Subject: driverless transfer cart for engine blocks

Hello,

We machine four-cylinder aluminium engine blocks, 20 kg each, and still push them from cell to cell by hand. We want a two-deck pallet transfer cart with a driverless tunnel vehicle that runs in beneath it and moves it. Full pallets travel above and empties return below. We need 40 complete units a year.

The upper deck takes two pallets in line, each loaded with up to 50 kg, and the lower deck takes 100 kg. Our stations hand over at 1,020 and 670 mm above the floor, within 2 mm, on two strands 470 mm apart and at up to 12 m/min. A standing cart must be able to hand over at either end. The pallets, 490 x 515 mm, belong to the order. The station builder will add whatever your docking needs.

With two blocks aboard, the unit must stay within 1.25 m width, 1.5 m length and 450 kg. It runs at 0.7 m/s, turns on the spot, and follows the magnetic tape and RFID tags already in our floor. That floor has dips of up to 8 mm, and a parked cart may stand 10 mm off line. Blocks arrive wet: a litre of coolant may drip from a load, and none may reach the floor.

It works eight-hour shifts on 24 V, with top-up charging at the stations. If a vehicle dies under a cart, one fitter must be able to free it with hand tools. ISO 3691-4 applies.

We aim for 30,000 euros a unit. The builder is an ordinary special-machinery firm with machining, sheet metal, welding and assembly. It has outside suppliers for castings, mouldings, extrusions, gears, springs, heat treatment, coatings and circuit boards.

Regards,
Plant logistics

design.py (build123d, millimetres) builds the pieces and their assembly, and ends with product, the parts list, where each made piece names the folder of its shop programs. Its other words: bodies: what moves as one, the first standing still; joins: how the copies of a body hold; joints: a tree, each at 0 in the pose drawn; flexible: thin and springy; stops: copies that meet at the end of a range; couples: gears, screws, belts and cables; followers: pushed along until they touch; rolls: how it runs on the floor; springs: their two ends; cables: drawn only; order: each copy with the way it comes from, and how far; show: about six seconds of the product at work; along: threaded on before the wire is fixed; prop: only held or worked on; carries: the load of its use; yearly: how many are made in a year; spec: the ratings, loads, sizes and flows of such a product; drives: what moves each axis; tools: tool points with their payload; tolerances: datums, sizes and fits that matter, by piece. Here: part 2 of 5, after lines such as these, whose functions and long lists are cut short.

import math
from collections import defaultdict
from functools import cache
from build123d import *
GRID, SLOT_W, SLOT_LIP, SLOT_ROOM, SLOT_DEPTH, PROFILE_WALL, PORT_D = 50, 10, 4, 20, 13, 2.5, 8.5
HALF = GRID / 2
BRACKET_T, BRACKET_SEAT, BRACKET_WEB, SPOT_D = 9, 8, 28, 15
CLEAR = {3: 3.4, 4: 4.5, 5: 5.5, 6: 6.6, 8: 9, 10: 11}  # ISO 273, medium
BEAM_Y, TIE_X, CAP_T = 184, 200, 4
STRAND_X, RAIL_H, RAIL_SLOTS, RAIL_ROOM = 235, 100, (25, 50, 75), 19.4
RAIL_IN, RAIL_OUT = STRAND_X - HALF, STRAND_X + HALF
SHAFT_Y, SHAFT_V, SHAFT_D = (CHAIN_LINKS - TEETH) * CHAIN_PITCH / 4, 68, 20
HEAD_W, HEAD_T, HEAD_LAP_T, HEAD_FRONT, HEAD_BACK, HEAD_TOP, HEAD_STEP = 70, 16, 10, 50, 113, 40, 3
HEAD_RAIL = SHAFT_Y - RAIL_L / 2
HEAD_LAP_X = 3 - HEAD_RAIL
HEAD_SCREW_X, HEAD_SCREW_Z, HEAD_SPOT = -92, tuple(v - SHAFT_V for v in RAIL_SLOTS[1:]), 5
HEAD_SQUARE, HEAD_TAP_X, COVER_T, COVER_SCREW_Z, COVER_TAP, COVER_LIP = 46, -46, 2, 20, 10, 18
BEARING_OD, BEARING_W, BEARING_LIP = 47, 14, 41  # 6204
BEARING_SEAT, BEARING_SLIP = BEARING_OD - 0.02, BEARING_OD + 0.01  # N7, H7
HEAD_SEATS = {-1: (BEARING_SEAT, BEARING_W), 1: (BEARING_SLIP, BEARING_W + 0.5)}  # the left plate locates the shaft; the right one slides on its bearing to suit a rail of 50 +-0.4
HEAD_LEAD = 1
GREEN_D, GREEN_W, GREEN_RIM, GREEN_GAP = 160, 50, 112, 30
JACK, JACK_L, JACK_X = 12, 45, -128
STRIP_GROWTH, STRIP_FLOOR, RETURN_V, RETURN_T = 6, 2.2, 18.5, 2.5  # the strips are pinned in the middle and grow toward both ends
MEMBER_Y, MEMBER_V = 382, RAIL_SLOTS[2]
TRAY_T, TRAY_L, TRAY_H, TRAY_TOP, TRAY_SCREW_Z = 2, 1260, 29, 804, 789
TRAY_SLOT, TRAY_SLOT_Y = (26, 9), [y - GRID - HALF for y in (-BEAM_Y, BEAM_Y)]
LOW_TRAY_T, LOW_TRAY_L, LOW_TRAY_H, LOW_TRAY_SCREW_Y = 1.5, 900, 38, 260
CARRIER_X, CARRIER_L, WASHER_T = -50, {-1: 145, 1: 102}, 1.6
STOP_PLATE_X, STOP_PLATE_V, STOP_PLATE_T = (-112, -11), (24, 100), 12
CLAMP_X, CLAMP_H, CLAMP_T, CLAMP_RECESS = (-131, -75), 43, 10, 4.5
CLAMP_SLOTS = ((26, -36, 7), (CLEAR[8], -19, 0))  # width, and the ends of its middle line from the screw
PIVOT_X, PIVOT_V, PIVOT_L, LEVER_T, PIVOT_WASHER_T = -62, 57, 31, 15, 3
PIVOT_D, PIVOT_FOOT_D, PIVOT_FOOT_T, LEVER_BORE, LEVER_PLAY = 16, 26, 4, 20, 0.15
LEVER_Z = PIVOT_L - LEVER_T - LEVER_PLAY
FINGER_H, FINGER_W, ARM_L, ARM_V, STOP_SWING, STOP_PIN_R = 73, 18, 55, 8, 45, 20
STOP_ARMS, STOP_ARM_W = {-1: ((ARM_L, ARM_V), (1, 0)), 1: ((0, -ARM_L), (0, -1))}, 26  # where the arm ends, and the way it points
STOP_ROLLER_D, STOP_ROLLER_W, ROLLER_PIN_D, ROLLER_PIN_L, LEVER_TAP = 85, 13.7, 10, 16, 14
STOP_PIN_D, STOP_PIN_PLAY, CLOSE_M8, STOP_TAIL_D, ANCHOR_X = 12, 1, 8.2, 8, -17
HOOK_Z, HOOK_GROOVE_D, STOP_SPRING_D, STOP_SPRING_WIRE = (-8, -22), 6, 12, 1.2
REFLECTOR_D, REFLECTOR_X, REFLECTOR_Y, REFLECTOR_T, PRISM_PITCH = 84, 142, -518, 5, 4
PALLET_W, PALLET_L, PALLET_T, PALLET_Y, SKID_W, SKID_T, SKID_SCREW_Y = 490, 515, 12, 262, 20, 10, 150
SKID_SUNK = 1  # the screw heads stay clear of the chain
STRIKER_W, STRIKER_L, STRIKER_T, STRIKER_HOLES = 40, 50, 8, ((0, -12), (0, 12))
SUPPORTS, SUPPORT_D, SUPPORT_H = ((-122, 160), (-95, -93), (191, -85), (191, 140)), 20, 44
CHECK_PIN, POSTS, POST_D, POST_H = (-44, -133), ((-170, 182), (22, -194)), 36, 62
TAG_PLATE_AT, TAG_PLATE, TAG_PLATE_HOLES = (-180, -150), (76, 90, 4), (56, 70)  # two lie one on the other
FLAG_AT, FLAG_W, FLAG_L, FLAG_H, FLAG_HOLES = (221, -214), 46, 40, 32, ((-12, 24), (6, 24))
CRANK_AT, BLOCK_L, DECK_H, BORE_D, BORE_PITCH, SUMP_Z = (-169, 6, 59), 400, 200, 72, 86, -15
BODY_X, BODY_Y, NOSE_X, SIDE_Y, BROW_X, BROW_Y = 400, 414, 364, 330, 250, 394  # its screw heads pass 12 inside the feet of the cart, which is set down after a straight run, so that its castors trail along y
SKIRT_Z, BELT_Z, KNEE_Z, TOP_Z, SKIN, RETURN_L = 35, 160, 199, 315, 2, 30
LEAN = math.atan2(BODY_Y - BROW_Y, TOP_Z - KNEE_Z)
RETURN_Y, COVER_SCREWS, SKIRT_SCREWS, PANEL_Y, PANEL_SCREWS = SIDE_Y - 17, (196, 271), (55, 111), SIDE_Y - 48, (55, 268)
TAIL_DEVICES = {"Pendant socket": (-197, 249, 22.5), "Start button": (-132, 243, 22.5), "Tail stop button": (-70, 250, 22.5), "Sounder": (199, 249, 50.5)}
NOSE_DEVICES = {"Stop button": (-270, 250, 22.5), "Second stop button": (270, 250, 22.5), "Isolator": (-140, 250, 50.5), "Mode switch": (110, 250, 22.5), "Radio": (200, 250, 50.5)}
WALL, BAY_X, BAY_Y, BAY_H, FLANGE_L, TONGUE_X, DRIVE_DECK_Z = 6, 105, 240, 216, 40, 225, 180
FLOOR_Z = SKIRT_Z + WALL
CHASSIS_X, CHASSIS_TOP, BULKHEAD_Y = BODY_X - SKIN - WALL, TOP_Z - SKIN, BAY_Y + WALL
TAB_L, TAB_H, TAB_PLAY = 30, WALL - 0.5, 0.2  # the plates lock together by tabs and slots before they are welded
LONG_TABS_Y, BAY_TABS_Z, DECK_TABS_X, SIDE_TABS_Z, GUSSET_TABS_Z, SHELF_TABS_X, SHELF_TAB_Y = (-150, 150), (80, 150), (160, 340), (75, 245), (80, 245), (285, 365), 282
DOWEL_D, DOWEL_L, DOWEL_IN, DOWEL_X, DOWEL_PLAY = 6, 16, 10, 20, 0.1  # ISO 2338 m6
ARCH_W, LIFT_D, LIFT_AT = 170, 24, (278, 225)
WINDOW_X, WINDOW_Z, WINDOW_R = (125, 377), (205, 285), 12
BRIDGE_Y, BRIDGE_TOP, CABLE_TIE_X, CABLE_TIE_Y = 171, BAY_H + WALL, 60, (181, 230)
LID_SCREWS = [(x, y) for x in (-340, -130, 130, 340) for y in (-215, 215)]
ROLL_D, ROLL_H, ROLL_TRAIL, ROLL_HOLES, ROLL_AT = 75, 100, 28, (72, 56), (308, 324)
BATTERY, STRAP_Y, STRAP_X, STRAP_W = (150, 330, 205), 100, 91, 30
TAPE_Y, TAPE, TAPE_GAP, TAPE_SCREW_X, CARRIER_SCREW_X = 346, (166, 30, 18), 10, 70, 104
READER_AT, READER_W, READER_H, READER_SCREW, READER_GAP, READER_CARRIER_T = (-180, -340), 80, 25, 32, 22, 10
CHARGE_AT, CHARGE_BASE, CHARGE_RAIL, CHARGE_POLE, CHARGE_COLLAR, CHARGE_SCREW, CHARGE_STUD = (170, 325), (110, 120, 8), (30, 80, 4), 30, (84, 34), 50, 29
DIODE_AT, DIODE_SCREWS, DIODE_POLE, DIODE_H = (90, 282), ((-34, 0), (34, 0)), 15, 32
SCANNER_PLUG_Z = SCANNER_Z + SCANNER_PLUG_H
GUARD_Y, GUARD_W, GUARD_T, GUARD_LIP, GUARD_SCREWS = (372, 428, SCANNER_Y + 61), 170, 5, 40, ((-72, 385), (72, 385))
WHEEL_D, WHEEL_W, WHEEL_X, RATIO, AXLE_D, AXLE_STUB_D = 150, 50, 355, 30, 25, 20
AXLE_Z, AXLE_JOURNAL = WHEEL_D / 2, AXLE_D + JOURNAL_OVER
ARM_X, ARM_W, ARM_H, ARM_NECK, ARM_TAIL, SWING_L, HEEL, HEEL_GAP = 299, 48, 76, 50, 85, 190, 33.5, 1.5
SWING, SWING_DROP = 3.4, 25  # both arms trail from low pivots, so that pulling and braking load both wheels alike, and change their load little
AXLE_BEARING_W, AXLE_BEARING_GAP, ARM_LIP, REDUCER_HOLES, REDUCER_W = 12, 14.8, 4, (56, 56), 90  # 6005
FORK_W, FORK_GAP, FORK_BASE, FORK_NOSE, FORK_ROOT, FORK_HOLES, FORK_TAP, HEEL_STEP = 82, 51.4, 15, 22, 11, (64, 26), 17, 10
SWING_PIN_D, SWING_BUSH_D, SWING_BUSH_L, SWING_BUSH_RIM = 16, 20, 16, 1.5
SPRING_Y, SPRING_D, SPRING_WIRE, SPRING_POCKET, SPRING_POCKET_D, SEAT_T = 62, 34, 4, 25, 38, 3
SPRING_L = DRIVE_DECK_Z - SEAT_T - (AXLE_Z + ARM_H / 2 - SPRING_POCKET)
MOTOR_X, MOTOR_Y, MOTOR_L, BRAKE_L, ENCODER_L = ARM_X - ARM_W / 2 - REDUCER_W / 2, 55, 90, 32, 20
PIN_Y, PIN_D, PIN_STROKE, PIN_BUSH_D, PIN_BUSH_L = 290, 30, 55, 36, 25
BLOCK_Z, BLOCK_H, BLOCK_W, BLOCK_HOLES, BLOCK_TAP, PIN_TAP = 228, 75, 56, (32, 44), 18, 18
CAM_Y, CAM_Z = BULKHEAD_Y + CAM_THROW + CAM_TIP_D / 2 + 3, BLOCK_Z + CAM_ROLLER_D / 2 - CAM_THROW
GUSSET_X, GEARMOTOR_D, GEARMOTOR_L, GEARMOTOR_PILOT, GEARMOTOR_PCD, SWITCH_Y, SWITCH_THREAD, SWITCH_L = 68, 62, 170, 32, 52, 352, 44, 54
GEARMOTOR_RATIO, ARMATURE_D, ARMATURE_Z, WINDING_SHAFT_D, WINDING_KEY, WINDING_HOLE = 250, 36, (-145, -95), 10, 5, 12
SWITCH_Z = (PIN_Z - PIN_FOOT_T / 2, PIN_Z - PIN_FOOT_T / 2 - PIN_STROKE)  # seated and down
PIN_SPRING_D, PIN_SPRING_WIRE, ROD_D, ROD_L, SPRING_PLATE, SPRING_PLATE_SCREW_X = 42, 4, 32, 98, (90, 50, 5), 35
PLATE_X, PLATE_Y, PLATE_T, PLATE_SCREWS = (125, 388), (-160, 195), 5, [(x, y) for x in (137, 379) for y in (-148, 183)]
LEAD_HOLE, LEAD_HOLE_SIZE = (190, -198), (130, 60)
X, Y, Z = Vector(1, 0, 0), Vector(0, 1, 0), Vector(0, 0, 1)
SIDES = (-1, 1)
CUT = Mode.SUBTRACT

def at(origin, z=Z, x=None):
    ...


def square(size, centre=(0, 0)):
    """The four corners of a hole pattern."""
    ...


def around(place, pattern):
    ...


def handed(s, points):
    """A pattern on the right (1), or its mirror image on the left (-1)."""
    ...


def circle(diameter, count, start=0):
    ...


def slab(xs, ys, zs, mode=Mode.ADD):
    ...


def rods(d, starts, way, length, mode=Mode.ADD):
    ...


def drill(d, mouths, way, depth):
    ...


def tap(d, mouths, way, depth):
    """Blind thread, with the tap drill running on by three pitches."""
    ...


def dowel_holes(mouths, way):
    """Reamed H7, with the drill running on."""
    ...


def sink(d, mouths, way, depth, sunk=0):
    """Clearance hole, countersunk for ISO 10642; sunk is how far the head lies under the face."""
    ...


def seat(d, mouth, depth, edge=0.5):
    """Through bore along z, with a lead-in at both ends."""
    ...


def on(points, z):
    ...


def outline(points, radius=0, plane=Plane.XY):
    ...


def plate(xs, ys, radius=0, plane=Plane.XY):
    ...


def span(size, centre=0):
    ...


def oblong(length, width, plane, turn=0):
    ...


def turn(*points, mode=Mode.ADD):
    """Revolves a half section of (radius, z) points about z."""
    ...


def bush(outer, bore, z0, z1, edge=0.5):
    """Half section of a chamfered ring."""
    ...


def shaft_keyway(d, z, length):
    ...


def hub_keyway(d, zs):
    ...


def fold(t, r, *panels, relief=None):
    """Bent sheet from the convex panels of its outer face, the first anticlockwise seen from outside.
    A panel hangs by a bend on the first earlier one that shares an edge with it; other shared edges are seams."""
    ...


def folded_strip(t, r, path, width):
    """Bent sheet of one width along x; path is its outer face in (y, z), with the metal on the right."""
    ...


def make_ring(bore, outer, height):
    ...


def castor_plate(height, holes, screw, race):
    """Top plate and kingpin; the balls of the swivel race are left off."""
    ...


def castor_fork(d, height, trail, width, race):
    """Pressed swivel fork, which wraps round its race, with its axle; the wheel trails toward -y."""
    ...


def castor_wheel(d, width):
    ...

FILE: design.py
def wheel_centre(rim, width, hub, bore):
    r, h = rim / 2, width / 2
    side = [(r, h), (r - 5, h), (r - 8, h - 14), (r - 12, h - 17), (hub / 2 + 6, h - 15), (hub / 2, h - 2), (hub / 2 - 2, h), (bore / 2 + 0.5, h), (bore / 2, h - 0.5)]
    with BuildPart() as part:
        turn(*side, *[(x, -z) for x, z in side[::-1]])
        hub_keyway(bore, span(width))
    return part.part


def make_green_wheel_centre():
    with BuildPart() as part:
        add(wheel_centre(GREEN_RIM, GREEN_W, 48, SHAFT_D))
        with PolarLocations(37, 6):  # ribs on the inner side
            Box(32, 5, GREEN_W / 2 - 4, align=(Align.CENTER, Align.CENTER, Align.MAX))
    return part.part


def head_outline():
    low, step = -SHAFT_V, HEAD_TOP + HEAD_STEP
    with BuildSketch() as sketch:
        add(outline([(-HEAD_BACK, low), (HEAD_FRONT, low), (HEAD_FRONT, HEAD_TOP), (-48, HEAD_TOP), (-58, step), (-HEAD_BACK, step)]))
        fillet(sketch.vertices().filter_by_position(Axis.X, -49, -47), 10)
        fillet(sketch.vertices().group_by(Axis.X)[-1].sort_by(Axis.Y)[-1], COVER_T + 0.5)
    return sketch.sketch


def head_plate(hand):
    """The shaft is the origin and the outer face z = 0; x points to the deck's end, and y up (hand 1) or down (hand -1)."""
    d, depth = HEAD_SEATS[hand]
    with BuildPart() as part:
        extrude(head_outline(), -HEAD_T)
        slab((-HEAD_BACK, HEAD_LAP_X), span(200), (-HEAD_T, -HEAD_LAP_T), CUT)
        chamfer(part.edges().filter_by(Axis.Y).group_by(Axis.X)[0].sort_by(Axis.Z)[0], HEAD_LEAD)
        turn((0, 0), (d / 2 + 0.5, 0), (d / 2, -0.5), (d / 2, -depth), (BEARING_LIP / 2, -depth), (BEARING_LIP / 2, -HEAD_T), (0, -HEAD_T), mode=CUT)
        screws = [(HEAD_SCREW_X, z, 0) for z in HEAD_SCREW_Z]
        drill(CLEAR[8], screws, -Z, HEAD_T)
        drill(SPOT_D, screws, -Z, HEAD_SPOT)
        drill(5, on(square((HEAD_SQUARE, HEAD_SQUARE)), 0), -Z, HEAD_T)
        drill(6, [(HEAD_TAP_X, 0, 0)], -Z, HEAD_T)
        tap(4, [(HEAD_FRONT, COVER_SCREW_Z, -HEAD_T / 2)], -X, COVER_TAP)
        if hand < 0:
            mirror(part.part, Plane.XZ, mode=Mode.REPLACE)
    return part.part


def make_head_plate_right():
    return head_plate(1)


def make_head_plate_left():
    return head_plate(-1)


def make_head_cover():
    """Seen as in the head: the shaft lies along x, the deck's end toward +y."""
    front, top, low, gap = HEAD_FRONT + COVER_T, HEAD_TOP + COVER_T, -SHAFT_V, HEAD_W / 2 - HEAD_T - 0.5
    with BuildPart() as part:
        folded_strip(COVER_T, COVER_T, [(HEAD_FRONT - COVER_LIP, top), (front, top), (front, low), (-HEAD_RAIL + 0.5, low), (-HEAD_RAIL + 0.5, low + RETURN_V + 2)], HEAD_W)
        for s in SIDES:  # the floor and its lip lie between the plates
            slab((s * gap, s * HEAD_W), (-HEAD_BACK, front), (low, low + 5), CUT)
            slab((s * gap, s * HEAD_W), (-HEAD_BACK, 0), (low, 0), CUT)
        drill(CLEAR[4], [(s * (HEAD_W - HEAD_T) / 2, front, COVER_SCREW_Z) for s in SIDES], -Y, COVER_T)
    return part.part


JACK_HOLES = span(HEAD_SCREW_Z[1] - HEAD_SCREW_Z[0])


def make_tensioner_block():
    with BuildPart() as part:
        slab(span(JACK), span(JACK_L), (0, JACK))
        drill(CLEAR[6], [(0, y, 0) for y in JACK_HOLES], Z, JACK)
        drill(5, [(-JACK / 2, 0, JACK / 2)], X, JACK)
    return part.part


def tray(t, width, length, height, screw_y, screw_z):
    floor = [(-width / 2, -length / 2), (-width / 2, length / 2), (width / 2, length / 2), (width / 2, -length / 2)]
    with BuildPart() as part:  # the corners are TIG welded
        fold(t, t, on(floor, 0), *[[(*a, 0), (*b, 0), (*b, height), (*a, height)] for a, b in zip(floor, floor[1:] + floor[:1])])
        drill(CLEAR[8], [(-width / 2, s * screw_y, screw_z) for s in SIDES], X, width)
    return part.part


def make_upper_tray():
    screw_z = TRAY_H - TRAY_TOP + TRAY_SCREW_Z
    with BuildPart() as part:
        add(tray(TRAY_T, 2 * RAIL_OUT, TRAY_L, TRAY_H, BEAM_Y - HALF, screw_z))
        for y in TRAY_SLOT_Y:
            extrude(plate(span(TRAY_SLOT[0], y), span(TRAY_SLOT[1], screw_z), 2, Plane.YZ), RAIL_OUT, both=True, mode=CUT)
    return part.part


def make_lower_tray():
    return tray(LOW_TRAY_T, 2 * RAIL_IN, LOW_TRAY_L, LOW_TRAY_H, LOW_TRAY_SCREW_Y, RAIL_SLOTS[0])


# ---------------------------------------------------------------- pallet stop and reflector

CLAMP_SCREW_X = CARRIER_X - GRID


def stop_way():
    """The way of the lever's pin, with its play at both ends."""
    spare = math.degrees(STOP_PIN_PLAY / STOP_PIN_R)
    return Edge.make_circle(STOP_PIN_R, Plane((PIVOT_X, PIVOT_V, 0)), -90 - STOP_SWING + spare, -90 - spare)


def stop_slot():
    """Ends the lever's travel."""
    with BuildSketch() as sketch:
        SlotArc(stop_way(), STOP_PIN_D + 2 * STOP_PIN_PLAY)
    return sketch.sketch


def make_stop_plate():
    """x and y are those of the stop; the back is z = 0."""
    with BuildPart() as part:
        extrude(plate(STOP_PLATE_X, STOP_PLATE_V), STOP_PLATE_T)
        for end, radius in ((-1, 12), (0, 4)):  # the roller swings past the larger corners
            fillet(part.edges().filter_by(Axis.Z).group_by(Axis.X)[end], radius)
        sink(10, [(CARRIER_X, MEMBER_V, STOP_PLATE_T)], -Z, STOP_PLATE_T)
        drill(CLEAR[8], [(CLAMP_SCREW_X, MEMBER_V, 0)], Z, STOP_PLATE_T)
        drill(8, [(PIVOT_X, PIVOT_V, 0)], Z, STOP_PLATE_T)
        drill(HOOK_GROOVE_D, [(ANCHOR_X, PIVOT_V - STOP_PIN_R, 0)], Z, STOP_PLATE_T)
        extrude(stop_slot(), STOP_PLATE_T, dir=Z, mode=CUT)
    return part.part


def clamp_slots():
    """The recess and the slot, each with its middle line."""
    return [(oblong(b - a + width, width, Plane((CLAMP_SCREW_X + (a + b) / 2, MEMBER_V, CLAMP_T))), Edge.make_line(*[(CLAMP_SCREW_X + x, MEMBER_V) for x in (a, b)])) for width, a, b in CLAMP_SLOTS]


def make_stop_clamp():
    with BuildPart() as part:
        extrude(plate(CLAMP_X, span(CLAMP_H, MEMBER_V), 1), CLAMP_T)
        for (shape, _), depth in zip(clamp_slots(), (CLAMP_RECESS, CLAMP_T)):
            extrude(shape, -depth, mode=CUT)
    return part.part


def stop_lever(sy, *arm):
    """The pivot is the origin."""
    end, way = STOP_ARMS[sy]
    with BuildPart() as part:
        extrude(outline([(-FINGER_W, -6), *arm, (8, 44), (8, 56), (0, 58), (0, FINGER_H), (-FINGER_W, FINGER_H)], 2), LEVER_T)
        drill(LEVER_BORE, [(0, 0, 0)], Z, LEVER_T)
        drill(CLOSE_M8, [(0, -STOP_PIN_R, 0)], Z, LEVER_T)
        tap(8, [(*end, LEVER_T / 2)], -Vector(way), LEVER_TAP)
    return part.part


def make_stop_lever():
    low, high = span(STOP_ARM_W, ARM_V)
    return stop_lever(-1, (-8, -28), (10, -28), (20, low), (ARM_L, low), (ARM_L, high), (24, high))


def make_rear_stop_lever():
    """Its arm hangs down, so that the station's cam reaches the roller under the connecting shaft."""
    w = STOP_ARM_W / 2
    return stop_lever(1, (-w, -28), (-w, -ARM_L), (w, -ARM_L), (w, -28), (20, -6), (20, 20))


def make_stop_pivot():
    """Its foot takes the blow of a pallet into the plate."""
    r, b, foot = PIVOT_D / 2 - 0.045, CLOSE_M8 / 2, PIVOT_FOOT_D / 2
    with BuildPart() as part:
        turn((b, 0), (foot, 0), (foot, PIVOT_FOOT_T), (r, PIVOT_FOOT_T), (r, PIVOT_L - 0.5), (r - 0.5, PIVOT_L), (b, PIVOT_L))
    return part.part


def make_stop_bush():
    """z is that of the pivot."""
    low, top, r, b = PIVOT_FOOT_T + LEVER_PLAY, LEVER_Z + LEVER_T, LEVER_BORE / 2 + 0.03, PIVOT_D / 2
    with BuildPart() as part:
        turn((b, low + 0.5), (b + 0.5, low), (12, low), (12, LEVER_Z), (r, LEVER_Z), (r, top - 0.5), (r - 0.5, top), (b + 0.3, top), (b, top - 0.3))
    return part.part


def hook_tail():
    """Half section of a tail with a groove for the hook of each spring; z = 0 is the plate's back."""
    r, g, end = STOP_TAIL_D / 2, HOOK_GROOVE_D / 2, HOOK_Z[-1] - 5
    return [(0, end), (r - 1, end), (r, end + 1), *[p for z in HOOK_Z[::-1] for p in ((r, z - 1), (g, z - 1), (g, z + 1), (r, z + 1))]]


def make_stop_pin():
    """Runs in the plate's slot."""
    r, top = STOP_PIN_D / 2, STOP_PLATE_T + LEVER_Z
    with BuildPart() as part:
        turn(*hook_tail(), (STOP_TAIL_D / 2, 0.5), (r, 0.5), (r, top), (0, top))
        tap(8, [(0, 0, top)], -Z, 13)
    return part.part


def make_spring_post():
    """Pressed into the plate up to its shoulder."""
    r, top = HOOK_GROOVE_D / 2 + 0.015, STOP_PLATE_T - 1
    with BuildPart() as part:
        turn(*hook_tail(), (STOP_TAIL_D / 2, 0), (r, 0), (r, top - 0.5), (r - 0.5, top), (0, top))
    return part.part


def make_stop_roller():
    with BuildPart() as part:
        turn(*bush(STOP_ROLLER_D, ROLLER_PIN_D + 0.2, 0, STOP_ROLLER_W, 1))
    return part.part


STOP_SPRING_L = ANCHOR_X - PIVOT_X + HOOK_GROOVE_D + STOP_SPRING_WIRE  # the hooks bear on the far sides of pin and post


def make_stop_spring():
    """A tension spring with a hook at each end; its length is between the middles of their wire."""
    wire, r = STOP_SPRING_WIRE / 2, (STOP_SPRING_D - STOP_SPRING_WIRE) / 2
    with BuildPart() as part:
        turn((r - wire, 2 * r), (r + wire, 2 * r), (r + wire, STOP_SPRING_L - 2 * r), (r - wire, STOP_SPRING_L - 2 * r))  # the room that its coils take
        for z, way in ((r, Z), (STOP_SPRING_L - r, -Z)):
            with Locations(at(Z * z, Y, way)):
                Torus(r, wire)
            rods(0.9 * STOP_SPRING_WIRE, [(r, 0, z)], way, r + wire)
        slab(span(2 * STOP_SPRING_D), span(2 * STOP_SPRING_D), (0, STOP_SPRING_L), Mode.INTERSECT)
    return part.part


REFLECTOR_REACH, REFLECTOR_LEG = STRAND_X - HEAD_W / 2 - REFLECTOR_X, SHAFT_Y + HEAD_TAP_X + REFLECTOR_Y + REFLECTOR_T


def make_reflector_bracket():
    """The long leg's face is z = 0 and runs along +y; the short leg's is y = 0."""
    with BuildPart() as part:
        folded_strip(REFLECTOR_T, REFLECTOR_T, [(0, -REFLECTOR_LEG - 12), (0, 0), (REFLECTOR_REACH + 12, 0)], 22)
        drill(CLEAR[6], [(0, 0, -REFLECTOR_LEG)], Y, REFLECTOR_T)
        drill(CLEAR[4], [(0, REFLECTOR_REACH, 0)], -Z, REFLECTOR_T)
    return part.part


def make_reflector():
    """Its prisms are plain rows."""
    r, rows = REFLECTOR_D / 2, REFLECTOR_D // PRISM_PITCH
    with BuildPart() as part:
        extrude(outline([(r, 0), (-r, 0), *[(k * PRISM_PITCH / 2 - r, 7 - 0.3 * (k % 2)) for k in range(2 * rows + 1)]], 0, Plane.YZ), r, both=True)
        rods(REFLECTOR_D - 2, [(0, 0, 0)], Z, 7, Mode.INTERSECT)
        turn((r - 2.5, 0), (r, 0), (r, 7), (r - 1, 8), (r - 2.5, 8))
        rods(10, [(0, 0, 0)], Z, 7)
        drill(CLEAR[4], [(0, 0, 0)], Z, 7)
    return part.part


# ---------------------------------------------------------------- pallets and their load

SKID_SCREWS = square((2 * STRAND_X, 2 * SKID_SCREW_Y))
FLAG_SCREWS = [(FLAG_AT[0] + x, FLAG_AT[1] + y) for x, y in FLAG_HOLES]
TAG_PLATE_SCREWS = [*square(TAG_PLATE_HOLES), (0, 0)]
STRIKERS = [(s * (FINGER_W / 2 - PIVOT_X), s * (PALLET_L - STRIKER_L) / 2) for s in SIDES]
STRIKER_SCREWS = [p for place in STRIKERS for p in around(place, STRIKER_HOLES)]


def make_pallet_plate():
    w, l = PALLET_W / 2, PALLET_L / 2
    with BuildPart() as part:
        extrude(plate((-w, w), (-l, l), 4), -PALLET_T)
        for s in SIDES:  # index notches
            extrude(plate(span(20, s * w), span(26, s * (l - 32)), 3), -PALLET_T, mode=CUT)
            extrude(plate(span(26, s * (w - 36)), span(20, -s * l), 3), -PALLET_T, mode=CUT)
        sink(8, on([*SUPPORTS, CHECK_PIN, *POSTS], -PALLET_T), Z, PALLET_T)
        drill(5, on(SKID_SCREWS + STRIKER_SCREWS + FLAG_SCREWS + around(TAG_PLATE_AT, TAG_PLATE_SCREWS), 0), -Z, PALLET_T)
        drill(14, on([(-16, -183), (15, -120), (-68, -108)], 0), -Z, PALLET_T)
    return part.part


def make_pallet_skid():
    with BuildPart() as part:
        Box(SKID_W, PALLET_L - 10, SKID_T)
        sink(5, [(0, s * SKID_SCREW_Y, -SKID_T / 2) for s in SIDES], Z, SKID_T, SKID_SUNK)
    return part.part


def make_pallet_striker():
    """Under each end of the pallet; with it the finger of the stop catches by 13.5."""
    with BuildPart() as part:
        extrude(plate(span(STRIKER_W), span(STRIKER_L), 3), STRIKER_T)
        sink(5, on(STRIKER_HOLES, 0), Z, STRIKER_T)
    return part.part


def pallet_pin(d, height, *top, thread=16):
    with BuildPart() as part:
        turn((0, 0), (d / 2, 0), (d / 2, height - 1), (d / 2 - 1, height), *(top or [(0, height)]))
        tap(8, [(0, 0, 0)], Z, thread)
    return part.part


def make_support_pin():
    return pallet_pin(SUPPORT_D, SUPPORT_H, (5, SUPPORT_H), (5, SUPPORT_H + 5), (3, SUPPORT_H + 9), (0, SUPPORT_H + 9))


def make_check_pin():
    return pallet_pin(16, SUPPORT_H - 2)


def make_guide_post():
    return pallet_pin(POST_D, POST_H, thread=21)


def make_tag_plate():
    with BuildPart() as part:
        extrude(plate(span(TAG_PLATE[0]), span(TAG_PLATE[1]), 3), TAG_PLATE[2])
        drill(CLEAR[5], on(TAG_PLATE_SCREWS, 0), Z, TAG_PLATE[2])
    return part.part


def make_pallet_flag():
    """A corner: its foot, and a wall on two sides."""
    foot = [(FLAG_W / 2, FLAG_L), (FLAG_W / 2, 0), (-FLAG_W / 2, 0), (-FLAG_W / 2, FLAG_L)]
    with BuildPart() as part:
        fold(3, 3, on(foot, 0), *[[(*a, 0), (*b, 0), (*b, FLAG_H), (*a, FLAG_H)] for a, b in zip(foot, foot[1:3])])
        top = part.edges().group_by(Axis.Z)[-1]
        fillet([top.sort_by(Axis.X)[0], top.sort_by(Axis.Y)[-1]], 6)
        drill(CLEAR[5], on(FLAG_HOLES, 0), Z, 3)
    return part.part


BORES = [BLOCK_L / 2 + BORE_PITCH * (k - 1.5) for k in range(4)]
MAINS = [BLOCK_L / 2 + BORE_PITCH * (k - 2) for k in range(5)]
MAINS[0], CAP_W, CAP_H, MAIN_D = 11, 22, 48, 44


def make_engine_block():
    """The work that is carried: x runs along the crank from the timing end, z up from the crank. Water jacket and oil ways are left solid."""
    end = lambda x: Plane.YZ.offset(x)
    side = lambda y: Plane.XZ.offset(-y)
    body = [(-92, SUMP_Z), (128, SUMP_Z), (122, 40), (92, 92), (84, DECK_H), (-46, DECK_H), (-50, 100), (-84, 62)]
    timing = [(-40, DECK_H), (-60, 196), (-62, 152), (-140, 74), (-156, 60), (-152, 12), (-134, -12), (-84, SUMP_Z), (-62, 40), (-36, 100)]
    back = [(145, SUMP_Z), (152, 80), (122, 135), (116, DECK_H), (100, DECK_H), (104, 130), (132, 78), (126, SUMP_Z)]
    bell = [(-40, DECK_H), (-92, 192), (-136, 186), (-146, 112), (-92, 86), (-78, 62), (-88, 30), (-142, 14), (-142, -10), (-92, SUMP_Z), (160, SUMP_Z), (150, 110), (90, DECK_H)]
    ribs = [(80, 180), (96, 100), (168, 110), (184, 110), (252, 190), (268, 125), (345, 150)]
    bosses = [(112, 186, -70, 24), (199, 186, -70, 24), (292, 186, -70, 24), (322, 186, -66, 22), (111, 135, -72, 24), (284, 133, -72, 24), (137, 85, -92, 32),
              (50, 103, -112, 18), (52, 74, -122, 18), (60, 35, -122, 18), (33, -3, -126, 22), (124, -3, -116, 22), (385, 2, -146, 16)]
    with BuildPart() as part:
        extrude(outline(body, 0, end(12)), BLOCK_L - 12)
        extrude(outline([(-52, 0), (52, 0), (44, 60), (20, 110), (-40, 110)], 0, end(0)), 14)
        extrude(outline(timing, 5, end(-1)), 48)
        extrude(outline(back, 3, end(0)), 26)
        extrude(outline([(90, 0), (130, 0), (134, 80), (104, 132), (104, DECK_H), (80, DECK_H)], 0, end(16)), 24)
        extrude(outline(bell, 4, end(BLOCK_L - 6)), 18)
        extrude(outline([(30, -110), (BLOCK_L, -110), (BLOCK_L, 150), (90, 140), (60, 170), (30, 170)], 0, Plane.XY.offset(SUMP_Z)), 11)
        slab((2, BLOCK_L), (-54, 100), (DECK_H - 9, DECK_H))
        rods(BORE_PITCH + 6, [(x, -14, 96) for x in BORES], Z, DECK_H - 100)
        rods(24, [(30, -66, 88)], X, 230)  # oil gallery
        rods(22, [(10, -20, 86)], Y, 130)
        for z, y in ((132, -66), (176, -63)):
            slab((46, BLOCK_L), (y, -40), span(5, z))
        for x, top in ribs:
            extrude(outline([(-108, -5), (-96, 60), (-72, 104), (-66, top + 1), (-40, top + 1), (-40, -5)] if top > 104 else [(-108, -5), (-98, 60), (-70, top), (-40, top), (-40, -5)], 0, end(x)), 6)
        rods(30, [(x, -82, -5) for x in (222, 305)], Z, 82)
        extrude(oblong(62, 22, Plane((199, -50, 150), Z, -Y)), 22)
        extrude(oblong(72, 22, Plane((58, -50, 170), X, -Y)), 24)
        rods(30, [(112, -108, 22)], Vector(-0.25, 0.5, 0.83).normalized(), 70)
        extrude(outline([(BLOCK_L, -12), (BLOCK_L + 28, -6), (BLOCK_L + 28, 14), (BLOCK_L - 26, 16)], 0, side(-118)), 22)
        for x, z, y, d in bosses:
            rods(d, [(x, y, z)], Y, -y - 44)
        rods(20, [(-2, y, z) for y, z in ((-49, 12), (-30, 40), (0, 38), (118, 160), (100, 70), (40, 175))], X, 24)
        rods(36, [(-2, -26, 86)], X, 20)
        for x, z, y, d in bosses:
            drill(0.4 * d, [(x, y, z)], Y, 14)
        drill(BORE_D, [(x, 19, 40) for x in BORES], Z, DECK_H)
        drill(11, [(x, y, DECK_H) for x in MAINS[1:] for y in (-34, 72)], -Z, 60)
        for a, b in zip(MAINS, MAINS[1:]):  # crankcase
            extrude(outline([(-76, SUMP_Z), (112, SUMP_Z), (106, 40), (70, 86), (-36, 86), (-70, 54)], 0, end(a + CAP_W / 2 + 3)), b - a - CAP_W - 6, mode=CUT)
        slab((-2, BLOCK_L + 12), span(106), (SUMP_Z, 0), CUT)
        drill(MAIN_D, [(-2, 0, 0)], X, BLOCK_L + 20)
        drill(62, [(-1, -114, 40)], X, 12)  # water pump seat
        drill(46, [(-1, -114, 40)], X, 36)
        for pocket in ([(-66, 136), (-118, 82), (-92, 76), (-66, 98)], [(-44, 186), (-54, 186), (-56, 112), (-44, 112)], [(-56, 78), (-76, 66), (-76, 20), (-70, 36)]):
            extrude(outline(pocket, 2, end(-1)), 26, mode=CUT)
        for d, y, z in ((26, -26, 86), (20, -4, 62), (12, -49, 12), (8, -30, 40), (8, 0, 38), (8, 118, 160), (8, 100, 70), (8, 138, 20), (8, 40, 175), (7, -148, 60), (7, -88, -6)):
            drill(d, [(-2, y, z)], X, 20)
        extrude(oblong(50, 12, Plane((199, -72, 148), Z, -Y)), -12, mode=CUT)
        extrude(oblong(60, 11, Plane((58, -74, 170), X, -Y)), -12, mode=CUT)
        drill(10, [(BLOCK_L - 6, y, z) for y, z in ((-112, 170), (-124, 150), (-104, 146))], X, 18)
        drill(7, [(BLOCK_L + x, -142, z) for x, z in ((6, 6), (20, 2))], Y, 14)
        drill(10.4, [(x - CRANK_AT[0], y - CRANK_AT[1], SUMP_Z) for x, y in SUPPORTS], Z, 10)
    return part.part


def make_main_bearing_cap():
    with BuildPart() as part:
        extrude(outline([(-52, 0), (52, 0), (52, -CAP_H + 8), (26, -CAP_H + 8), (18, -CAP_H), (-18, -CAP_H), (-26, -CAP_H + 8), (-52, -CAP_H + 8)], 0, Plane.YZ), CAP_W / 2, both=True)
        rods(16, [(0, s * 39, 8 - CAP_H) for s in SIDES], -Z, 10)
        drill(MAIN_D, [(-CAP_W / 2, 0, 0)], X, CAP_W)
    return part.part


# ---------------------------------------------------------------- vehicle: covers

def both_ends(points):
    """A pattern and its half turn about the middle of the vehicle."""
    return [(s * p[0], s * p[1], *p[2:]) for s in SIDES for p in points]


def on_slope(x, z):
    """A place on the sloping face of the cover at -y, with z pointing out."""
    return at((x, -BODY_Y + (z - KNEE_Z) * math.tan(LEAN), z), (0, -math.cos(LEAN), math.sin(LEAN)), X)

def end_cover(devices):
    """The seams are welded and ground."""
    low, knee, brow = [lambda s, x=x, y=y, z=z: (s * x, -y, z) for x, y, z in ((NOSE_X, BODY_Y, BELT_Z), (NOSE_X, BODY_Y, KNEE_Z), (BROW_X, BROW_Y, TOP_Z))]
    side = lambda s, z, back=0: (s * BODY_X, back - SIDE_Y, z)
    panels = [[knee(-1), knee(1), brow(1), brow(-1)], [low(-1), low(1), knee(1), knee(-1)], [brow(-1), brow(1), side(1, TOP_Z), side(-1, TOP_Z)]]
    for s in SIDES:
        panels += [[knee(s), side(s, TOP_Z), brow(s)], [low(s), side(s, BELT_Z), side(s, TOP_Z), knee(s)], [side(s, BELT_Z), side(s, BELT_Z, RETURN_L), side(s, TOP_Z, RETURN_L), side(s, TOP_Z)]]
    with BuildPart() as part:
        fold(SKIN, SKIN, *panels, relief=lambda corner: 7 if corner.Z > KNEE_Z else 4)
        drill(CLEAR[5], [(-BODY_X, -RETURN_Y, z) for z in COVER_SCREWS], X, 2 * BODY_X)
        for x, z, d in devices.values():
            with Locations(on_slope(x, z)):
                Cylinder(d / 2, 4 * SKIN, mode=CUT)
    return part.part


def make_tail_cover():
    return end_cover(TAIL_DEVICES)


def make_nose_cover():
    return end_cover(NOSE_DEVICES)


def make_end_skirt():
    path = [(-BODY_X, RETURN_L - SIDE_Y), (-BODY_X, -SIDE_Y), (-NOSE_X, -BODY_Y), (NOSE_X, -BODY_Y), (BODY_X, -SIDE_Y), (BODY_X, RETURN_L - SIDE_Y)]
    top = BELT_Z - 0.5
    walls = [[(*a, SKIRT_Z), (*b, SKIRT_Z), (*b, top), (*a, top)] for a, b in zip(path, path[1:])]
    flange = on([path[2], path[3], (NOSE_X - RETURN_L, RETURN_L - BODY_Y), (RETURN_L - NOSE_X, RETURN_L - BODY_Y)], top)  # stiffens the long face
    with BuildPart() as part:
        fold(SKIN, SKIN, *walls, flange, relief=lambda corner: 7)
        drill(CLEAR[5], [(-BODY_X, -RETURN_Y, z) for z in SKIRT_SCREWS], X, 2 * BODY_X)
        for width, height in ((GUARD_W + 6, FLOOR_Z + GUARD_T + 3), (20, SCANNER_PLUG_Z + 10)):  # it drops over the scanner's guard and plug
            extrude(plate(span(width), (0, height), 3, Plane.XZ.offset(BODY_Y)), -SKIN, mode=CUT)
    return part.part


PANEL_HOLES = [(s * PANEL_Y, z) for s in SIDES for z in PANEL_SCREWS]


def make_side_panel():
    with BuildPart() as part:
        extrude(plate(span(2 * (SIDE_Y - RETURN_L) - 1), (SKIRT_Z, TOP_Z), 1), SKIN)
        drill(CLEAR[5], on(PANEL_HOLES, 0), Z, SKIN)
    return part.part


def make_lid():
    with BuildPart() as part:
        extrude(plate(span(2 * (BODY_X - SKIN) - 1), span(2 * SIDE_Y - 2), 4), SKIN)
        drill(CLEAR[6], on(LID_SCREWS, 0), Z, SKIN)
        drill(PIN_D + 6, both_ends([(0, PIN_Y, 0)]), Z, SKIN)
    return part.part


# ---------------------------------------------------------------- vehicle: welded chassis

STRAP_SCREWS = square((2 * STRAP_X, 2 * STRAP_Y))
READER_SCREWS = [(s * READER_SCREW, s * READER_SCREW) for s in SIDES]
READER_EDGE = READER_W / 2 + READER_GAP  # no steel comes nearer to the middle of the reader
READER_CARRIER_SCREWS = [(0, READER_EDGE + 12), (READER_EDGE + 12, READER_EDGE + 12), (READER_EDGE + 12, -READER_W / 2)]
CHARGE_SCREWS = [(0, s * CHARGE_SCREW) for s in SIDES]
FORK_AT, BLOCK_AT = (ARM_X, AXLE_Z - SWING_DROP), (0, BLOCK_Z + BLOCK_H / 2 - 4)
FORK_SCREWS, BLOCK_SCREWS = square(FORK_HOLES, FORK_AT), square(BLOCK_HOLES, BLOCK_AT)
BRIDGE_TAB_Y = (BRIDGE_Y + BAY_Y) / 2


def tab(edge, out):
    """How far a tab stands out from an edge; out is 1 or -1."""
    return edge, edge + out * TAB_H


def slot_along(middle):
    return span(TAB_L + TAB_PLAY, middle)


def slot_across(face, s=1):
    """For a plate that begins at face, on the side s."""
    return span(WALL + TAB_PLAY, s * (face + WALL / 2))


def make_floor_plate():
    waist, end, neck = BAY_X + WALL + 10, BODY_Y - SKIN - 2, TONGUE_X - 30
    quarter = [(waist, BAY_Y - 10), (neck, BAY_Y - 10), (neck, BAY_Y + 20), (TONGUE_X, BAY_Y + 20), (TONGUE_X, end)]
    x0, y0 = READER_AT[0] + READER_EDGE, READER_AT[1] + READER_EDGE
    open_corner = [(-waist, 10 - BAY_Y), (-neck, 10 - BAY_Y), (-neck, y0), (x0, y0), (x0, -end)]  # for the tag reader
    with BuildPart() as part:
        extrude(outline(quarter + handed(-1, quarter[::-1]) + open_corner + [(x, -y) for x, y in quarter[::-1]], 4), -WALL)
        for s in SIDES:
            extrude(plate(span(TAPE[0] + 2 * TAPE_GAP), span(TAPE[1] + 2 * TAPE_GAP, s * TAPE_Y), 3), -WALL, mode=CUT)
            for y in LONG_TABS_Y:
                slab(slot_across(BAY_X, s), slot_along(y), (-WALL, 0), CUT)
        extrude(plate(*[span(size + 0.6, middle) for size, middle in zip(CHARGE_COLLAR, CHARGE_AT)], 3), -WALL, mode=CUT)
        drill(4, on(around(DIODE_AT, DIODE_SCREWS), 0), -Z, WALL)
        drill(5, on(STRAP_SCREWS + around(CHARGE_AT, CHARGE_SCREWS), 0), -Z, WALL)
        drill(5, on(around(READER_AT, READER_CARRIER_SCREWS) + square((2 * CARRIER_SCREW_X, 2 * TAPE_Y)), 0), -Z, WALL)
        drill(6, on([*both_ends(GUARD_SCREWS), *square((2 * SPRING_PLATE_SCREW_X, 2 * PIN_Y))], 0), -Z, WALL)
        drill(PIN_SPRING_D + 3, both_ends([(0, PIN_Y, 0)]), -Z, WALL)
    return part.part


def make_bulkhead():
    """As it stands at -y. Both are alike, and the one at +y carries the swing forks."""
    face, web = Plane.XZ.offset(BULKHEAD_Y), (-BULKHEAD_Y, -BAY_Y)
    with BuildPart() as part:
        folded_strip(WALL, WALL, [(-BULKHEAD_Y, FLOOR_Z), (-BULKHEAD_Y, CHASSIS_TOP), (-BULKHEAD_Y + WALL + FLANGE_L, CHASSIS_TOP)], 2 * CHASSIS_X)
        for s in SIDES:
            slab(span(FORK_W + 8, s * ARM_X), web, (FORK_AT[1] - ARM_NECK / 2, FLOOR_Z))
            for z in SIDE_TABS_Z:
                slab(tab(s * CHASSIS_X, s), web, span(TAB_L, z))
            for zs in (WINDOW_Z, (120, 165)):
                extrude(plate(sorted(s * x for x in WINDOW_X), zs, WINDOW_R, face), -WALL, mode=CUT)
            for z in BAY_TABS_Z:
                slab(slot_across(BAY_X, s), web, slot_along(z), CUT)
            for xs, z in ((DECK_TABS_X, DRIVE_DECK_Z), (SHELF_TABS_X, ROLL_H)):
                for x in xs:
                    slab(slot_along(s * x), web, slot_across(z), CUT)
        for z in GUSSET_TABS_Z:
            slab(slot_across(GUSSET_X), web, slot_along(z), CUT)
        drill(CLEAR[8], [(x, -BULKHEAD_Y, z) for x, z in FORK_SCREWS + handed(-1, FORK_SCREWS) + BLOCK_SCREWS], Y, WALL)
        for x, z in (FORK_AT, *handed(-1, [FORK_AT]), BLOCK_AT):  # a hole and a slot for each pair of dowels
            drill(DOWEL_D + DOWEL_PLAY, [(x - DOWEL_X, -BULKHEAD_Y, z)], Y, WALL)
            extrude(oblong(DOWEL_D + 2, DOWEL_D + TAB_PLAY, Plane((x + DOWEL_X, -BULKHEAD_Y, z), x_dir=X, z_dir=Y)), WALL, mode=CUT)
        drill(5, on([p for p in LID_SCREWS if p[1] < 0], CHASSIS_TOP), -Z, WALL)
    return part.part


def make_side_wall():
    """The drive wheel comes off through its arch."""
    with BuildPart() as part:
        extrude(plate(span(2 * SIDE_Y - 8), (SKIRT_Z, CHASSIS_TOP), 3), WALL)
        for xs, zs in ((span(430), (205, 288)), (span(ARCH_W), (0, 165)), (span(110, -160), (58, 160)), (span(110, 160), (58, 160))):
            extrude(plate(xs, zs, 15), WALL, mode=CUT)
        for s, y in zip(SIDES, LONG_TABS_Y):
            slab(slot_along(y), slot_across(DRIVE_DECK_Z), (0, WALL), CUT)
            slab(slot_along(s * SHELF_TAB_Y), slot_across(ROLL_H), (0, WALL), CUT)
            for z in SIDE_TABS_Z:
                slab(slot_across(BAY_Y, s), slot_along(z), (0, WALL), CUT)
        drill(LIFT_D, on([LIFT_AT, *handed(-1, [LIFT_AT])], 0), Z, WALL)  # for the hooks of a hoist
        drill(WINDING_HOLE, [(-CAM_Y, CAM_Z, 0)], Z, WALL)  # for the long hexagon key that winds a coupling pin down
        drill(5, on(PANEL_HOLES + [(s * RETURN_Y, z) for s in SIDES for z in COVER_SCREWS + SKIRT_SCREWS], 0), Z, WALL)
    return part.part


def make_bay_wall():
    with BuildPart() as part:
        extrude(plate(span(2 * BAY_Y), (FLOOR_Z, BAY_H)), WALL)
        for s, y in zip(SIDES, LONG_TABS_Y):
            slab(span(TAB_L, y), tab(FLOOR_Z, -1), (0, WALL))
            slab(span(TAB_L, s * BRIDGE_TAB_Y), tab(BAY_H, 1), (0, WALL))
            for z in BAY_TABS_Z:
                slab(tab(s * BAY_Y, s), span(TAB_L, z), (0, WALL))
            slab(slot_along(y), slot_across(DRIVE_DECK_Z), (0, WALL), CUT)
            extrude(plate(sorted((s * 20, s * 205)), (70, 155), 15), WALL, mode=CUT)
    return part.part


def make_cable_bridge():
    """Ties the bay walls to the bulkhead behind the pin, and carries the cables past the battery; as it lies at +y."""
    with BuildPart() as part:
        extrude(plate(span(2 * (BAY_X + WALL)), (BRIDGE_Y, BAY_Y)), WALL)
        fillet(part.edges().filter_by(Axis.Z).group_by(Axis.Y)[0], 4)
        for s in SIDES:
            slab(slot_across(BAY_X, s), slot_along(BRIDGE_TAB_Y), (0, WALL), CUT)
        drill(7, [(s * CABLE_TIE_X, y, 0) for s in SIDES for y in CABLE_TIE_Y], Z, WALL)
    return part.part


def make_cable_tie():
    """As it lies round the bridge and its cables."""
    (a, b), t, top = CABLE_TIE_Y, 1.2, WALL + 6.2
    with BuildPart() as part:
        extrude(plate((a + 1.8 - t, b - 1.8 + t), (-t, top + t), 1.5, Plane.YZ), 2.4, both=True)
        slab(span(7), span(6, a + 8), (top, top + 5))
        slab(span(7), (a + 1.8, b - 1.8), (0, top), CUT)
    return part.part


def make_drive_deck():
    """As it lies on the right; it is turned over for the left."""
    with BuildPart() as part:
        extrude(plate((BAY_X + WALL, CHASSIS_X), span(2 * BAY_Y)), WALL)
        for s, y in zip(SIDES, LONG_TABS_Y):
            for xs in (tab(BAY_X + WALL, -1), tab(CHASSIS_X, 1)):
                slab(xs, span(TAB_L, y), (0, WALL))
            for x in DECK_TABS_X:
                slab(span(TAB_L, x), tab(s * BAY_Y, s), (0, WALL))
        for ys in ((-25, 165), (-132, -100)):
            extrude(plate((150, 370), ys, 12), WALL, mode=CUT)
        extrude(oblong(*LEAD_HOLE_SIZE, Plane((*LEAD_HOLE, 0))), WALL, mode=CUT)
        drill(5, on(PLATE_SCREWS, 0), Z, WALL)
        drill(CLEAR[5], [(ARM_X, -SPRING_Y, 0)], Z, WALL)
    return part.part


def make_lead_grommet():
    length, width = LEAD_HOLE_SIZE
    with BuildPart() as part:
        for grown, z, t in ((6, -1.5, 1.5), (0, 0, WALL), (6, WALL, 1.5)):
            extrude(oblong(length + grown, width + grown, Plane.XY.offset(z)), t)
        extrude(oblong(length - 4, width - 4, Plane.XY), 2 * WALL, both=True, mode=CUT)
    return part.part


def make_window_trim():
    """Lines a cable window of the bulkhead."""
    window = lambda grown, z: plate(*[(a - grown, b + grown) for a, b in (WINDOW_X, WINDOW_Z)], WINDOW_R + grown, Plane.XY.offset(z))
    with BuildPart() as part:
        for grown, z, t in ((3, -1.5, 1.5), (0, 0, WALL), (3, WALL, 1.5)):
            extrude(window(grown, z), t)
        extrude(window(-2, 0), 2 * WALL, both=True, mode=CUT)
    return part.part


def make_castor_shelf():
    """As it lies at +x, +y."""
    near = ROLL_AT[0] - 50
    with BuildPart() as part:
        extrude(outline([(near, BULKHEAD_Y), (CHASSIS_X, BULKHEAD_Y), (CHASSIS_X, SIDE_Y - 6), (CHASSIS_X - 30, ROLL_AT[1] + 45), (near, ROLL_AT[1] + 45)]), WALL)
        slab(tab(CHASSIS_X, 1), span(TAB_L, SHELF_TAB_Y), (0, WALL))
        for x in SHELF_TABS_X:
            slab(span(TAB_L, x), tab(BULKHEAD_Y, -1), (0, WALL))
        drill(6, on(square(ROLL_HOLES, ROLL_AT), 0), Z, WALL)
    return part.part


def make_motor_gusset():
    """x is the distance from the middle of the vehicle, y the height."""
    tip, top = SWITCH_Y + 16, GUSSET_TABS_Z[1] + TAB_L
    with BuildPart() as part:
        extrude(outline([(BULKHEAD_Y, FLOOR_Z), (PIN_Y, FLOOR_Z), (PIN_Y, 120), (tip, SWITCH_Z[1] - 20), (tip, SWITCH_Z[0] + 20), (PIN_Y, top), (BULKHEAD_Y, top)]), WALL)
        for z in GUSSET_TABS_Z:
            slab(tab(BULKHEAD_Y, -1), span(TAB_L, z), (0, WALL))
        drill(GEARMOTOR_PILOT + 0.2, [(CAM_Y, CAM_Z, 0)], Z, WALL)
        drill(CLEAR[5], on(around((CAM_Y, CAM_Z), circle(GEARMOTOR_PCD, 4, 45)), 0), Z, WALL)
        drill(12, [(SWITCH_Y, z, 0) for z in SWITCH_Z], Z, WALL)
    return part.part


def make_support_castor_plate():
    return castor_plate(ROLL_H, ROLL_HOLES, 6, 56)


def make_support_castor_fork():
    return castor_fork(ROLL_D, ROLL_H, ROLL_TRAIL, 44, 56)


def make_support_castor_wheel():
    return castor_wheel(ROLL_D, 32)


# ---------------------------------------------------------------- vehicle: drive

AXLE_SHOULDER = ARM_W - ARM_LIP - AXLE_BEARING_W
AXLE_SEAT = AXLE_SHOULDER - AXLE_BEARING_GAP
AXLE_WHEEL = WHEEL_X - ARM_X + ARM_W / 2
AXLE_END, AXLE_STUB = AXLE_WHEEL + WHEEL_W / 2 - 1, 76
REDUCER_SPOT, AXLE_KEYS = 8, ((AXLE_STUB_D, -REDUCER_W / 2, 40), (AXLE_D, AXLE_WHEEL, 36))
FORK_DOWELS = [(-HEEL - HEEL_GAP - FORK_BASE, 0, s * DOWEL_X) for s in SIDES]


def arm_outline(hand):
    h, heel, (low, high) = ARM_H / 2, -SWING_L - HEEL, span(ARM_NECK, -SWING_DROP)
    corners = [(heel, low), (-100, low), (-45, -h), (ARM_TAIL, -h), (ARM_TAIL, h), (-45, h), (-100, high), (heel, high)]
    with BuildSketch() as sketch:
        add(outline([(x, hand * y) for x, y in corners][::hand]))
        fillet(sketch.vertices().filter_by_position(Axis.X, -101, -44), 30)
        fillet(sketch.vertices().group_by(Axis.X)[-1], 4)
    return sketch.sketch


def swing_arm(hand):
    """The axle is z, the reducer's face z = 0; y is up (hand 1) or down (hand -1). Only the seat of the wheel's bearing is tight."""
    r, slip = BEARING_SEAT / 2, BEARING_SLIP / 2
    with BuildPart() as part:
        extrude(arm_outline(hand), ARM_W)
        turn((0, 0), (slip + 0.5, 0), (slip, 0.5), (slip, AXLE_SHOULDER), (r, AXLE_SHOULDER), (r, ARM_W - ARM_LIP), (BEARING_LIP / 2, ARM_W - ARM_LIP), (BEARING_LIP / 2, ARM_W), (0, ARM_W), mode=CUT)
        seat(SWING_BUSH_D, (-SWING_L, -hand * SWING_DROP, 0), ARM_W)
        for z in (0, ARM_W - HEEL_STEP):  # the heel clears the roots of the fork
            slab((-SWING_L - HEEL, -SWING_L - HEEL + FORK_ROOT + 2), span(ARM_NECK, -hand * SWING_DROP), (z, z + HEEL_STEP), CUT)
        drill(CLEAR[6], on(square(REDUCER_HOLES), 0), Z, ARM_W)
        drill(11, on(square(REDUCER_HOLES), ARM_W), -Z, REDUCER_SPOT)
        drill(SPRING_POCKET_D, [(SPRING_Y, hand * ARM_H / 2, ARM_W / 2)], -Y * hand, SPRING_POCKET)
    return part.part


def make_swing_arm_left():
    return swing_arm(1)


def make_swing_arm_right():
    return swing_arm(-1)


def fork_outline():
    return plate((-HEEL - HEEL_GAP - FORK_BASE, FORK_NOSE), span(FORK_W), 2, Plane.XZ)


def fork_gap():
    return plate((-HEEL - HEEL_GAP, FORK_NOSE + 14), span(FORK_GAP), FORK_ROOT, Plane.XZ)


def make_swing_fork():
    """The pivot is z; the foot faces -x."""
    with BuildPart() as part:
        extrude(fork_outline(), ARM_NECK / 2, both=True)
        extrude(fork_gap(), ARM_NECK / 2, both=True, mode=CUT)
        seat(SWING_PIN_D, (0, 0, -FORK_W / 2), FORK_W)
        tap(8, [(-HEEL - HEEL_GAP - FORK_BASE, y, z) for z, y in square(FORK_HOLES)], X, FORK_TAP)
        dowel_holes(FORK_DOWELS, X)
    return part.part


def make_swing_pin():
    r, face = SWING_PIN_D / 2 - 0.045, FORK_W / 2 + 0.2
    end = [(r, face), (6, face), (6, face + 1.4), (r, face + 1.4), (r, face + 4), (r - 1, face + 5), (0, face + 5)]
    with BuildPart() as part:
        turn(*end, *[(x, -z) for x, z in end[::-1]])
    return part.part


def make_swing_bush():
    r, b = SWING_BUSH_D / 2 + 0.03, SWING_PIN_D / 2
    with BuildPart() as part:
        turn((b, 0.5 - SWING_BUSH_RIM), (b + 0.5, -SWING_BUSH_RIM), (14, -SWING_BUSH_RIM), (14, 0), (r, 0), (r, SWING_BUSH_L - 0.5), (r - 0.5, SWING_BUSH_L), (b + 0.3, SWING_BUSH_L), (b, SWING_BUSH_L - 0.3))
    return part.part


def make_drive_axle():
    """z = 0 is the reducer's face."""
    r, stub = AXLE_JOURNAL / 2, AXLE_STUB_D / 2 - 0.01
    with BuildPart() as part:
        turn((0, 2 - AXLE_STUB), (2, -AXLE_STUB), (stub - 1, -AXLE_STUB), (stub, 1 - AXLE_STUB), (stub, 4.5), (r - 0.5, 4.5), (r, 5), (r, AXLE_SEAT), (15.5, AXLE_SEAT), (15.5, AXLE_SHOULDER), (r, AXLE_SHOULDER),
             (r, AXLE_END - 1), (r - 1, AXLE_END), (0, AXLE_END))
        for key in AXLE_KEYS:
            shaft_keyway(*key)
        tap(8, [(0, 0, AXLE_END)], -Z, 20)
    return part.part


def make_axle_spacer():
    with BuildPart() as part:
        turn(*bush(31, AXLE_D + 0.5, ARM_W - ARM_LIP, AXLE_WHEEL - WHEEL_W / 2))
    return part.part


def make_bearing_spacer():
    """Between the outer rings: it takes the press force to the far one, and side load to the reducer's spigot."""
    with BuildPart() as part:
        turn(*bush(BEARING_OD - 0.2, BEARING_LIP, AXLE_SEAT, AXLE_SHOULDER, 0.3))
    return part.part


def make_drive_tyre():
    with BuildPart() as part:
        Cylinder(WHEEL_D / 2, WHEEL_W)
        fillet(part.edges().filter_by(GeomType.CIRCLE), 4)
        Hole(61)
    return part.part


def make_drive_wheel_centre():
    return wheel_centre(122, WHEEL_W, 52, AXLE_D)


def make_reducer_case():
    """In the axes of the swing arm; the motor's flange faces +x."""
    with BuildPart() as part:
        extrude(plate(span(ARM_H), span(ARM_H), 5), -REDUCER_W)
        extrude(plate(span(ARM_H), span(ARM_H, -REDUCER_W / 2), 6, Plane.YZ.offset(MOTOR_Y - 10)), 10)
        rods(60, [(0, 0, -REDUCER_W / 2)], X, MOTOR_Y)
        rods(BEARING_OD - 0.06, [(0, 0, 0)], Z, 5)
        drill(34.1, [(0, 0, 5)], -Z, REDUCER_W + 5)
        drill(40.1, [(0, 0, -20)], -Z, REDUCER_W - 40)
        drill(24.1, [(0, 0, -REDUCER_W / 2)], X, MOTOR_Y)
        drill(34.1, [(MOTOR_Y - 7.9, 0, -REDUCER_W / 2)], -X, 10.2)  # input bearing
        drill(50, [(MOTOR_Y, 0, -REDUCER_W / 2)], -X, 3)
        drill(6, on(square(REDUCER_HOLES), 0), -Z, 14)
        drill(5, [(MOTOR_Y, y, z - REDUCER_W / 2) for y, z in square(MOTOR_HOLES)], -X, 10)
    return part.part


def make_reducer_output():
    with BuildPart() as part:
        turn((10, 4), (17, 4), (17, -20.1), (20, -20.1), (20, 20.1 - REDUCER_W), (17, 20.1 - REDUCER_W), (17, -REDUCER_W), (10, -REDUCER_W))
        hub_keyway(AXLE_STUB_D, (4, -REDUCER_W))
    return part.part


def make_reducer_input():
    """Along the motor's axis, from its flange."""
    with BuildPart() as part:
        turn((0, 20.2 - MOTOR_Y), (12, 20.2 - MOTOR_Y), (12, -18), (17, -18), (17, -8), (12, -8), (12, -4), (7, -4), (7, -28), (0, -28))
        slab((0, 9.3), span(5), (-28, -4), CUT)
    return part.part


MOTOR_HOLES = (62, 62)


def make_motor_stator():
    with BuildPart() as part:
        extrude(plate(span(ARM_H), span(ARM_H), 6), 8)
        extrude(outline([(s * a, t * b) for s, t, a, b in ((1, 1, 38, 14), (1, 1, 14, 38), (-1, 1, 14, 38), (-1, 1, 38, 14), (-1, -1, 38, 14), (-1, -1, 14, 38), (1, -1, 14, 38), (1, -1, 38, 14))], 3), MOTOR_L)
        rods(49.96, [(0, 0, 0)], -Z, 2.5)
        slab((36, 60), span(26), (MOTOR_L - 34, MOTOR_L - 6))  # socket for the motor lead
        drill(14.1, [(0, 0, -3)], Z, MOTOR_L + 3)
        drill(45, [(0, 0, 14)], Z, MOTOR_L - 26)
        drill(CLEAR[5], on(square(MOTOR_HOLES), 0), Z, 8)
    return part.part


def make_motor_rotor():
    with BuildPart() as part:
        turn((0, -27), (7, -27), (7, 14.2), (22, 14.2), (22, MOTOR_L - 12.2), (7, MOTOR_L - 12.2), (7, MOTOR_L + 10), (26, MOTOR_L + 10), (26, MOTOR_L + 14), (4, MOTOR_L + 14), (4, MOTOR_L + BRAKE_L + 12), (0, MOTOR_L + BRAKE_L + 12))
        slab((0, 9), span(5), (-25, -7))  # key
    return part.part


def make_motor_brake():
    """Its lever is pulled toward the encoder and latches, so that a dead vehicle can be pushed, and opens the release switch; it is drawn fast to the brake."""
    with BuildPart() as part:
        turn((33, 18), (39, 18), (39, 26), (33, 26))  # yoke of the lever
        slab((4, 39), span(78), (18, 26), CUT)
        turn((7.2, 0), (34, 0), (34, BRAKE_L), (4.2, BRAKE_L), (4.2, 14.3), (27, 14.3), (27, 9.7), (7.2, 9.7))
        slab((32, 46), span(14), (14, 28))  # socket
        rods(6, [(-36, 0, 22)], -X, 90)
        rods(18, [(-125, 0, 22)], -X, 25)
        slab((-36, -30), span(12), (2, 17))  # pad for the switch
    return part.part


def make_brake_release_switch():
    """In the axes of the brake. Its two contacts are closed only while the lever rests on the plunger."""
    with BuildPart() as part:
        slab((-58, -36), span(10), (4, 16))
        rods(4, [(-52, 0, 16)], Z, 3)
    return part.part


def make_motor_encoder():
    with BuildPart() as part:
        turn((4.2, 0), (26, 0), (26, ENCODER_L - 2), (24, ENCODER_L), (0, ENCODER_L), (0, 13), (4.2, 13))
        slab((24, 36), span(14), (4, 16))  # socket
    return part.part


def make_suspension_spring():
    return make_ring(SPRING_D - 2 * SPRING_WIRE, SPRING_D, SPRING_L)  # the room that its coils take


def make_spring_seat():
    with BuildPart() as part:
        turn((0, 0), (18, 0), (18, SEAT_T), (12.5, SEAT_T), (12.5, 18), (10.5, 22), (0, 22))
        tap(5, [(0, 0, 0)], Z, 12)
    return part.part


# ---------------------------------------------------------------- vehicle: coupling

PIN_REACH = PIN_Y - BULKHEAD_Y
PIN_NOSE, PIN_NOSE_L = 11, 27  # the cone draws in a cart that stands 10 off, with 300 N a pin
BLOCK_DOWELS = [(s * DOWEL_X, PIN_REACH, BLOCK_AT[1] - BLOCK_Z) for s in SIDES]


def block_outline():
    with BuildSketch() as sketch:
        add(plate(span(BLOCK_W), (-BLOCK_W / 2, PIN_REACH)))
        fillet(sketch.vertices().group_by(Axis.Y)[0], 20)
    return sketch.sketch


def make_pin_block():
    """The pin is z; the foot faces +y."""
    with BuildPart() as part:
        extrude(block_outline(), BLOCK_H)
        seat(PIN_BUSH_D, (0, 0, 0), BLOCK_H)
        tap(8, [(x, PIN_REACH, z - BLOCK_Z) for x, z in BLOCK_SCREWS], -Y, BLOCK_TAP)
        dowel_holes(BLOCK_DOWELS, -Y)
    return part.part


def make_pin_bush():
    with BuildPart() as part:
        turn(*bush(PIN_BUSH_D + 0.07, PIN_D, 0, PIN_BUSH_L))
    return part.part
